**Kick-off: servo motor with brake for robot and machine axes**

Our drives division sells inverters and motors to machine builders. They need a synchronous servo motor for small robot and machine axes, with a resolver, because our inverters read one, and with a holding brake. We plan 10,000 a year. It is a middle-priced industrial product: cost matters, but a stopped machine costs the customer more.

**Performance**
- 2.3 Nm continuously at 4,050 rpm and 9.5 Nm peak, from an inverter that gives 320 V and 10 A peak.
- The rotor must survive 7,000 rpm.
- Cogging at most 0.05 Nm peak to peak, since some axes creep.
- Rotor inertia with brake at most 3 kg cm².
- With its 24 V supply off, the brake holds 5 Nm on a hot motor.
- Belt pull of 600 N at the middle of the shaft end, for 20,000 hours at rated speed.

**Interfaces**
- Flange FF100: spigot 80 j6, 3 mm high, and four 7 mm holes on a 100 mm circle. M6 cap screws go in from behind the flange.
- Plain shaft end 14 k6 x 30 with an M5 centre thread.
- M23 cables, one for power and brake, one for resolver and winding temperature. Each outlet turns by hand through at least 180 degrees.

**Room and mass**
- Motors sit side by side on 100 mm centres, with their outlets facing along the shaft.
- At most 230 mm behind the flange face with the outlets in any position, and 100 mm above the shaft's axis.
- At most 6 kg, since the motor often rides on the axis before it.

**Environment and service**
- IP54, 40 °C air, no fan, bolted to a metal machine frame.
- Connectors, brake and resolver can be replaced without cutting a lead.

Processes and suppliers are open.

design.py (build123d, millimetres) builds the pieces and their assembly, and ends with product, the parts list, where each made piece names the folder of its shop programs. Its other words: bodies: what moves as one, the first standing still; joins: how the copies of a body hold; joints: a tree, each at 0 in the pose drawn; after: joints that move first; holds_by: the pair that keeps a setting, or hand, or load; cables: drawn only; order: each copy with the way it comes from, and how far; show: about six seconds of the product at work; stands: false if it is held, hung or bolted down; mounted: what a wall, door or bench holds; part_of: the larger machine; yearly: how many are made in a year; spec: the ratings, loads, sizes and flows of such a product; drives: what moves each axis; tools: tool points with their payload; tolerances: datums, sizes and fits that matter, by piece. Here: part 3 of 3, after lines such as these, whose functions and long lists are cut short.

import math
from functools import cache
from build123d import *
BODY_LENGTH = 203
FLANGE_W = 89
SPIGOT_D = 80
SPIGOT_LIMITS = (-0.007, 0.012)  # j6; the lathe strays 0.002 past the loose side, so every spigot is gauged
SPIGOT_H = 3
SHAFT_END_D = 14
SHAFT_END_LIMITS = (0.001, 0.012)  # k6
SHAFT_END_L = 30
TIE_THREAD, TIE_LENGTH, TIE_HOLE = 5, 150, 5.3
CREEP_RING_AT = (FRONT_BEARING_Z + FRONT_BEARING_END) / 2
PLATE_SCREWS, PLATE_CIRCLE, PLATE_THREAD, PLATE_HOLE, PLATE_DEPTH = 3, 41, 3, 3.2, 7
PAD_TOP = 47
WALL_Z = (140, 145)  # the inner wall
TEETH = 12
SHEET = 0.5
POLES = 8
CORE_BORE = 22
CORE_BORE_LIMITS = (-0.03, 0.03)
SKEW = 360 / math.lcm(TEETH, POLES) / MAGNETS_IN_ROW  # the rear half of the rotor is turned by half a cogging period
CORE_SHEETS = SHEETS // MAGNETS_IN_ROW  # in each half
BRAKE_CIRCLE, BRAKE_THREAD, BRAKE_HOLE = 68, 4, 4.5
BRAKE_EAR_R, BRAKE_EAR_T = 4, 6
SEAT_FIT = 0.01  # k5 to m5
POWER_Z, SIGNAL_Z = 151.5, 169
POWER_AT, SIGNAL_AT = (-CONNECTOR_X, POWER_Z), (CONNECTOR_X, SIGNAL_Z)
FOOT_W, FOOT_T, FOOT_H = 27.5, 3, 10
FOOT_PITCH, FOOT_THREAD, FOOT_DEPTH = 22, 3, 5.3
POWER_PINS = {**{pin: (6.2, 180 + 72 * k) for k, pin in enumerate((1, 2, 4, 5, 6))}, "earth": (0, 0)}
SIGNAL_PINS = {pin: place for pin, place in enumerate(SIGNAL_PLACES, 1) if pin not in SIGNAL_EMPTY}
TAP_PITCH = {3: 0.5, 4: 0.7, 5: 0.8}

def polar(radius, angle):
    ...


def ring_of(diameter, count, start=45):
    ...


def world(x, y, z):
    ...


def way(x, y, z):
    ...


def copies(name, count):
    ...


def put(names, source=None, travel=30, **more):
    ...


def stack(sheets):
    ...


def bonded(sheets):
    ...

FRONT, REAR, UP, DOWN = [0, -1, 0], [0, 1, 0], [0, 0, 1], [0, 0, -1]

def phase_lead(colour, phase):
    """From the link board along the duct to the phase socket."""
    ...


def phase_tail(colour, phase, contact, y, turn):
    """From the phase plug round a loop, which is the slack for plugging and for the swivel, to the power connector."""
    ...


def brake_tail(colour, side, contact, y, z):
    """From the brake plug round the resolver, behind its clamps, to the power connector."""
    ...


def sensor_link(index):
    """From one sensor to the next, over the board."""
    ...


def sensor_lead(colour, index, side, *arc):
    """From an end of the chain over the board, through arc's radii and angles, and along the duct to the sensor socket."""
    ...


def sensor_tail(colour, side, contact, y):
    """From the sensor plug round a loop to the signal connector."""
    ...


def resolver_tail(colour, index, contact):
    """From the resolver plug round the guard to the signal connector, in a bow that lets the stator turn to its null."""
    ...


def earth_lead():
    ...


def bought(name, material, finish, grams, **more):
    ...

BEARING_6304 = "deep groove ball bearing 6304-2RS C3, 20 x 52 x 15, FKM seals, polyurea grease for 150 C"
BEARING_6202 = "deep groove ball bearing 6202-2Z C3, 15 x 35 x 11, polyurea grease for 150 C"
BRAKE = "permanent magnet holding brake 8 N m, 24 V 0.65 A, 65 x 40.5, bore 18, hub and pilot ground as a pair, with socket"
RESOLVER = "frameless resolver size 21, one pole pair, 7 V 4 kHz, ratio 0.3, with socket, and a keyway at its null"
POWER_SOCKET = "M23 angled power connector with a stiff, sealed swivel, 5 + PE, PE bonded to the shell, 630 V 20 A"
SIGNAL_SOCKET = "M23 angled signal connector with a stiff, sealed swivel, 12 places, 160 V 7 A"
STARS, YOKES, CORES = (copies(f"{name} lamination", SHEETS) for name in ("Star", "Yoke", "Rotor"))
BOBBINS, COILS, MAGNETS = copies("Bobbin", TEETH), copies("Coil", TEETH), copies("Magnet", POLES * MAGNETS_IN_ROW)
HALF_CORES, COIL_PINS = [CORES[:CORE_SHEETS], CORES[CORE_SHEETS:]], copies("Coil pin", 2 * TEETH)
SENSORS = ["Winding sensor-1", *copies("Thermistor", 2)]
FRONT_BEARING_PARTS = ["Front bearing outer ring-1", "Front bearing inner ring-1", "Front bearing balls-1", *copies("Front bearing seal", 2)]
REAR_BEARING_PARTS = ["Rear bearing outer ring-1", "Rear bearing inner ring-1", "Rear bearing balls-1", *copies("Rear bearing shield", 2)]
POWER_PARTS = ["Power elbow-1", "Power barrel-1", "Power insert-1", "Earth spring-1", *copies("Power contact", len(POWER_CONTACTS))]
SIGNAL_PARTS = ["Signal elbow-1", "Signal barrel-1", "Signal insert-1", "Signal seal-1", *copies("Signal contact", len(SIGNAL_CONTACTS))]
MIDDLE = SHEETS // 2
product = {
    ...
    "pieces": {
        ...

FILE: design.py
        "Brake plug": bought("keyed crimp plug, 2 poles, pitch 3, 600 V 12 A, 125 C", "PA6 V0", "white plastic", 0.6),
        "Resolver plug": bought("keyed crimp plug, 2 x 3 poles, pitch 2, 125 V 2 A, 125 C", "PA6 V0", "white plastic", 0.9),
        "Potting": bought("filled epoxy potting resin, class H", "epoxy resin", "#b98a3c plastic", 98),
        "Winding sensor": bought("silicon temperature sensor KTY83-110, sleeved", "glass", "blue plastic", 0.08),
        "Thermistor": bought("PTC thermistor 150 C, DIN 44081, sleeved", "ceramic", "blue plastic", 0.08),
        "Magnet": bought("neodymium magnet N45UH, loaf 14 x 3.4 x 22.2", "neodymium iron boron", "nickel", 7.1),
        "Bandage": bought("glass banding tape with resin, 0.3 thick", "glass fibre", "#c9c48f plastic", 3),
        "Front bearing outer ring": bought(BEARING_6304, "bearing steel", "bright steel", 72),
        "Front bearing inner ring": bought(BEARING_6304, "bearing steel", "bright steel", 36),
        "Front bearing balls": bought(BEARING_6304, "bearing steel", "bright steel", 30),
        "Front bearing seal": bought(BEARING_6304, "rubber FKM", "#4a2420 rubber", 3),
        "Rear bearing outer ring": bought(BEARING_6202, "bearing steel", "bright steel", 21.5),
        "Rear bearing inner ring": bought(BEARING_6202, "bearing steel", "bright steel", 13),
        "Rear bearing balls": bought(BEARING_6202, "bearing steel", "bright steel", 9),
        "Rear bearing shield": bought(BEARING_6202, "steel", "zinc steel", 0.7),
        "Creep ring": {"bought": "ORING 52x1.5", "material": "rubber FKM"},
        "Bore circlip": bought("bore circlip DIN 472 52 x 2, groove 55 x 2.15", "spring steel", "blackened spring steel", 8.768, flexible=True),
        "Front circlip": bought("shaft circlip DIN 471 20 x 1.2, groove 19 x 1.3", "spring steel", "blackened spring steel", 1.3, flexible=True),
        "Wave washer": bought("wave spring washer for bearing 6205, 51.6 x 43.5 x 0.6, 100 N", "spring steel", "bright steel", 2.85, flexible=True),
        "Seat shim": bought("shim ring 42 x 52 x 0.5, steel, DIN 988", "steel strip, cold rolled", "steel", 2.8),
        "Brake body": bought(BRAKE, "steel", "zinc steel", 575, threads=[
            {"male": False, "d": BRAKE_THREAD, "pitch": TAP_PITCH[BRAKE_THREAD], "from": [x, y, WALL_Z[0]], "to": [x, y, WALL_Z[0] - BRAKE_EAR_T]} for x, y in ring_of(BRAKE_CIRCLE, 4)]),
        "Brake armature": bought(BRAKE, "steel", "grey steel", 232),
        "Brake key": bought("parallel key DIN6885 A 6 x 6 x 14, steel C45", "steel C45", "bright steel", 3.59),
        "Resolver key": bought("parallel key DIN6885 A 4 x 4 x 10, steel C45", "steel C45", "bright steel", 1.15),
        "Resolver stator": bought(RESOLVER, "steel", "stainless steel", 175),
        "Resolver rotor": bought(RESOLVER, "steel", "copper", 70),
        "Resolver nut": {"bought": "ISO10511 M10x1"},  # 10 N m give 5 kN: under 80 MPa on the narrowest face of the stack that it clamps
        "Resolver clamp": bought("servo clamp for a resolver flange, M3, 9 x 2", "stainless steel 303", "stainless steel", 0.9),
        # All screws but the earth and foot screws go in with thread lock: M3 at 0.6, M4 at 2.2, M5 at 5 N m. All O-rings go in greased
        "Plate screw": {"bought": "ISO4762 M3x8"},
        "Clamp screw": {"bought": "ISO4762 M3x10"},
        "Brake screw": {"bought": "ISO4762 M4x10"},
        "Cover screw": {"bought": "ISO4762 M4x10", "finish": "black paint"},
        "Tie screw": bought("motor tie screw M5 x 150, hexagon socket head, 10.9", "steel", "black paint", 25, threads=[
            {"male": True, "d": TIE_THREAD, "pitch": TAP_PITCH[TIE_THREAD], "from": [0, 0, 22 - TIE_LENGTH], "to": [0, 0, -TIE_LENGTH]}]),
        "Tie washer": bought("small washer ISO 7092 M5, 9 x 1", "mild steel", "black paint", 0.33),
        "Clocking pin": bought("slotted spring pin ISO 8752 3 x 10, heavy duty, 6.32 kN", "spring steel", "oiled spring steel", 0.326, flexible=True),
        "Housing ring": {"bought": "ORING 82x1", "material": "rubber FKM"},
        "Cover ring": {"bought": "ORING 77x1.5", "material": "rubber FKM"},
        "Earth terminal": bought("ring terminal DIN 46234 4-1, for the earth lead", "copper, tinned", "tin", 0.6),
        "Earth washer": bought("spring lock washer M4, DIN 127 B, 4.1 x 7.6 x 0.9", "zinc steel", "zinc steel", 0.186),
        "Earth screw": {"bought": "ISO4762 M4x8"},
        "Foot gasket": bought("flat gasket for an M23 flange, 27.5 x 0.6", "rubber FKM", "black rubber", 0.5),
        "Foot screw": bought("pan head earthing screw M3 x 8, serrated under the head", "steel", "blackened steel", 0.75, threads=[  # its teeth cut through the foot's paint
            {"male": True, "d": FOOT_THREAD, "pitch": TAP_PITCH[FOOT_THREAD], "from": [0, 0, 0], "to": [0, 0, -8]}]),
        "Power foot": bought(POWER_SOCKET, "zinc", "black paint", 24),
        "Power elbow": bought(POWER_SOCKET, "zinc", "black paint", 62),
        "Power barrel": bought(POWER_SOCKET, "brass", "nickel", 16),
        "Power insert": bought(POWER_SOCKET, "PA6-GF30 V0", "#6e231c plastic", 6),
        "Earth spring": bought(POWER_SOCKET, "phosphor bronze", "tin", 0.06),
        "Power contact": bought(POWER_SOCKET, "brass", "gold", 0.7),
        "Signal foot": bought(SIGNAL_SOCKET, "zinc", "black paint", 24),
        "Signal elbow": bought(SIGNAL_SOCKET, "zinc", "black paint", 62),
        "Signal barrel": bought(SIGNAL_SOCKET, "brass", "nickel", 18),
        "Signal insert": bought(SIGNAL_SOCKET, "PBT-GF30 V0", "#cfc49a plastic", 4),
        "Signal seal": bought(SIGNAL_SOCKET, "rubber FKM", "#4c6b2a rubber", 0.2),
        "Signal contact": bought(SIGNAL_SOCKET, "brass", "gold", 0.2),
        "Rating label": bought("self-adhesive polyester label 32 x 65", "PET", "white plastic", 0.3),
    },
    "bodies": {
        "frame": ["Front shield-1"],
        "rotor": ["Shaft-1", *CORES, *MAGNETS, *copies("Balancing disc", 2), "Bandage-1", "Front bearing inner ring-1", "Rear bearing inner ring-1",
                  "Brake armature-1", "Brake key-1", "Front circlip-1", "Resolver spacer-1", "Resolver key-1", "Resolver rotor-1", "Resolver nut-1"],
        "power connector": POWER_PARTS,
        "signal connector": SIGNAL_PARTS,
    },
    "joins": [
        *bonded(STARS), *bonded(YOKES), *bonded(HALF_CORES[0]), *bonded(HALF_CORES[1]),  # each stack is baked under pressure, which bonds its varnish
        [STARS[MIDDLE], YOKES[MIDDLE], "press"],
        [YOKES[MIDDLE], "Housing-1", "press"],  # shrunk on
        ["Stator pin-1", "Housing-1", "press"],
        *[[part, "Potting-1", "glue"] for part in [*BOBBINS, *COILS, *SENSORS, "Link board-1", "Lead duct-1", "Housing-1"]],
        *[[part, BOBBINS[k // 2], "press"] for k, part in enumerate(COIL_PINS)],
        *[[part, other, "solder"] for k, part in enumerate(COIL_PINS) for other in (COILS[k // 2], "Link board-1")],
        ["Phase socket-1", "Lead duct-1", "glue"], ["Sensor socket-1", "Lead duct-1", "glue"],
        ["Phase plug-1", "Phase socket-1", "snap"], ["Sensor plug-1", "Sensor socket-1", "snap"],
        ["Brake plug-1", "Brake body-1", "snap"], ["Resolver plug-1", "Resolver stator-1", "snap"],
        *[[half[CORE_SHEETS // 2], "Shaft-1", "press"] for half in HALF_CORES],
        *[[part, "Shaft-1", "press"] for part in [*copies("Balancing disc", 2), "Front bearing inner ring-1", "Rear bearing inner ring-1", "Brake armature-1"]],
        *[[part, HALF_CORES[k // POLES][CORE_SHEETS // 2], "glue"] for k, part in enumerate(MAGNETS)],
        *[[part, "Bandage-1", "glue"] for part in MAGNETS],
        ["Bore circlip-1", "Front shield-1", "snap"], ["Front circlip-1", "Shaft-1", "snap"],
        ["Clocking pin-1", "Front shield-1", "press"], ["Clocking pin-2", "Rear shield-1", "press"],
        ["Resolver guard-1", "Resolver stator-1", "press"],
        ["Rating label-1", "Housing-1", "glue"],
    ],

    "joints": [
        {"name": "shaft", "type": "hinge", "on": "frame", "moves": "rotor", "at": world(0, 0, CREEP_RING_AT), "axis": FRONT},
        # The connectors are turned by hand through 240 degrees, outward from the front
        {"name": "power swivel", "type": "hinge", "on": "frame", "moves": "power connector", "at": world(POWER_AT[0], PAD_TOP + FOOT_H, POWER_Z), "axis": UP,
         "range": [-40, 200], "after": {"signal swivel": 90}, "holds_by": ["Power elbow-1", "Power foot-1"]},
        {"name": "signal swivel", "type": "hinge", "on": "frame", "moves": "signal connector", "at": world(SIGNAL_AT[0], PAD_TOP + FOOT_H, SIGNAL_Z), "axis": DOWN,
         "range": [-15, 225], "holds_by": ["Signal elbow-1", "Signal foot-1"]},
    ],
    "drives": [{"joint": "shaft", "by": ["Coil-1", "Magnet-1"], "rated": 2.3, "peak": 9.5, "speed": 4050 * 6, "brake": True}],
    "tools": [{"on": "Shaft-1", "at": world(0, 0, -SHAFT_END_L / 2), "payload_kg": 60}],
    # Rails, all from the inverter's cabinet, which also holds the fuses, the stop circuit and the brake's suppressor:
    #   phases U, V, W: 320 V, 2.3 A rated, 10 A peak; power pins 4, 5, 6, three 0.75 mm2 leads, phase plug, duct, link board, twelve coils in star
    #   brake: 24 V, 0.65 A, holds when off; power pins 1 and 2, two 0.5 mm2 leads, brake plug
    #   earth: the power connector's centre pin, bonded to its shell; one 0.75 mm2 lead to its own screw in the rear shield
    #   resolver: 7 V, 4 kHz, 50 mA; signal pins 1, 2 (excitation), 4, 5 (cosine), 6, 7 (sine), six leads, resolver plug
    #   temperature: 2 mA through the KTY and both thermistors in series; signal pins 11 and 12, two leads, sensor plug, duct
    "cables": [
        phase_tail("black", 0, POWER_PINS[4], 26.9, 4), phase_tail("brown", 1, POWER_PINS[5], 28.7, 0.5), phase_tail("grey", 2, POWER_PINS[6], 27.4, 5),
        *[phase_lead(colour, phase) for phase, colour in enumerate(("black", "brown", "grey"))],
        brake_tail("red", -1, POWER_PINS[1], 26.5, 175), brake_tail("blue", 1, POWER_PINS[2], 25, 177),
        earth_lead(),
        sensor_link(0), sensor_link(1), sensor_lead("brown", 0, 1, (33.3, 5), (33.3, 60)), sensor_lead("white", 2, -1, (32.3, 62)),
        sensor_tail("brown", 1, SIGNAL_PINS[11], 29.5), sensor_tail("white", -1, SIGNAL_PINS[12], 28.3),
        *[resolver_tail(colour, index, SIGNAL_PINS[pin]) for index, (colour, pin) in enumerate(zip(("black", "yellow", "blue", "red", "orange", "green"), (5, 6, 7, 4, 2, 1)))],
    ],
    "order": [
        {"group": "tooth star", "steps": stack(STARS)},
        {"group": "yoke", "steps": stack(YOKES)},
        {"group": "front core", "steps": stack(HALF_CORES[0])},
        {"group": "rear core", "steps": stack(HALF_CORES[1])},
        *[{"group": f"pole {k + 1}", "steps": [put(BOBBINS[k]), put(COIL_PINS[2 * k:2 * k + 2], REAR, 6), put(COILS[k], in_place="wound")]} for k in range(TEETH)],
        {"group": "duct", "steps": [put("Lead duct-1"), put(["Phase socket-1", "Sensor socket-1"], UP, 8)]},
        {"group": "flange", "steps": [
            put("Front shield-1"), put("Clocking pin-1", REAR, 10), put("Seat shim-1", FRONT, 40), put("Wave washer-1", FRONT, 40), put("Creep ring-1", FRONT, 30),
            put(FRONT_BEARING_PARTS, FRONT, 40), put("Bore circlip-1", FRONT, 20),
        ]},
        {"group": "stator", "steps": [
            put("@tooth star"),
            *[put(f"@pole {k + 1}", way(*polar(1, 360 / TEETH * k), 0), 15) for k in range(TEETH)],
            put("@yoke", FRONT, 58), put("Link board-1", REAR, 10), put(SENSORS, REAR, 12), put("Housing-1", FRONT, 70), put("Stator pin-1", DOWN, 10),
            put("@duct", REAR, 10), put("Potting-1", in_place="poured"), put("Housing ring-1", FRONT, 10), put("Housing ring-2", REAR, 80), put("@flange", FRONT, 20),
        ]},
        # The press holds the shaft by its brake keyway, and pins through the cores' holes clock each half to that within 1 degree, which also sets the skew.
        # The row of magnets in line with the keyways has its north pole outward, so the resolver's null lies within its stator's swing between the clamps.
        # The brake's gap is checked with a feeler once the bearing is home.
        {"group": "rotor", "steps": [
            put("Shaft-1"), put("Balancing disc-1", REAR, 165), put("@front core", REAR, 165), put("@rear core", REAR, 140), put("Balancing disc-2", REAR, 120),
            *[put(part, way(*polar(1, 360 / POLES * k + SKEW * (k // POLES)), 0), 10) for k, part in enumerate(MAGNETS)],
            put("Bandage-1", in_place="wound"), put("Brake key-1", UP, 10), put(["Brake armature-1", "Brake body-1"], REAR, 105),
            put(REAR_BEARING_PARTS, REAR, 65), put("Resolver spacer-1", REAR, 50), put("Resolver key-1", UP, 10),
        ]},
        # The shaft's tail stands on the anvil, in a pot that guides the rear bearing. A 20 mm mandrel, screwed into the M5 centre, runs in the front bearing
        # before the magnets reach the bore, and the flange rides on the ram. A sleeve on the inner ring presses it home, so no force passes the balls.
        put("@rotor"), put("@stator", FRONT, 200), put("Front circlip-1", FRONT, 50),
        # Turned over, the motor stands in a nest that takes spigot and shaft end, which keeps the rotor centred until the rear shield is on.
        {"group": "rear end", "steps": [put("Rear shield-1"), put("Clocking pin-2", FRONT, 10)]},
        put("@rear end", REAR, 125), put(copies("Tie washer", 4), REAR, 20), put(copies("Tie screw", 4), REAR, 165),
        put(copies("Brake screw", 4), REAR, 55), put("Bearing plate-1", REAR, 50), put(copies("Plate screw", PLATE_SCREWS), REAR, 55),
        put(["Resolver rotor-1", "Resolver stator-1"], REAR, 45), put("Resolver nut-1", REAR, 15),
        put(copies("Resolver clamp", 3), REAR, 40), put(copies("Clamp screw", 3), REAR, 45),
        # Each connector comes whole, with its leads and their plugs, which go down through the bush; its elbow is swung aside for the screws under it
        put(copies("Lead bush", 2), UP, 20), put(copies("Foot gasket", 2), UP, 10), put(["Power foot-1", "Signal foot-1"], UP, 15), put(copies("Foot screw", 8), UP, 20),
        put(POWER_PARTS, UP, 20), put(SIGNAL_PARTS, UP, 20),
        put("Earth terminal-1", REAR, 45), put("Earth washer-1", REAR, 45), put("Earth screw-1", REAR, 55),
        put(["Phase plug-1", "Sensor plug-1", "Brake plug-1", "Resolver plug-1"], REAR, 45), put("Resolver guard-1", REAR, 22),
        {"group": "cover", "steps": [put("Rear cover-1"), put("Cover ring-1", FRONT, 8)]},
        put("@cover", REAR, 25), put(copies("Cover screw", 4), REAR, 30), put("Rating label-1", UP, 10),
    ],
    "show": [
        {"move": {"shaft": 90}, "seconds": 0.6}, {"move": {"shaft": 180}, "seconds": 0.6}, {"move": {"shaft": 270}, "seconds": 0.6},
        {"move": {"shaft": 1440}, "seconds": 2.2, "steady": True}, {"move": {"shaft": 0}, "seconds": 2},
    ],
    "tolerances": {
        "Front shield": {"features": [{"at": [SPIGOT_D / 2, 0, -SPIGOT_H / 2], "size": list(SPIGOT_LIMITS)}]},
        "Shaft": {"features": [{"at": [(SHAFT_END_D + SEAT_FIT) / 2, 0, -SHAFT_END_L / 2], "size": [round(limit - SEAT_FIT, 3) for limit in SHAFT_END_LIMITS]}]},
        "Rotor lamination": {"features": [{"at": [CORE_BORE / 2, 0, SHEET / 2], "size": list(CORE_BORE_LIMITS)}]},
    },
    "stands": False, "mounted": ["Front shield-1"], "part_of": "robot or machine axis",
    "spec": {
        "grams": 5100, "size": [FLANGE_W, BODY_LENGTH + SHAFT_END_L, None], "volts": 320, "watts": 1000, "ip": 54,
        "mates": [["Front shield-1", "PCD 100"], ["Shaft-1", "M5"]],
        "loads": [{"on": "Shaft-1", "newtons": 600, "way": [0, 0, -1], "at": world(0, 0, -SHAFT_END_L / 2)}, {"joint": "shaft", "newton_metres": 9.5}],
    },
}
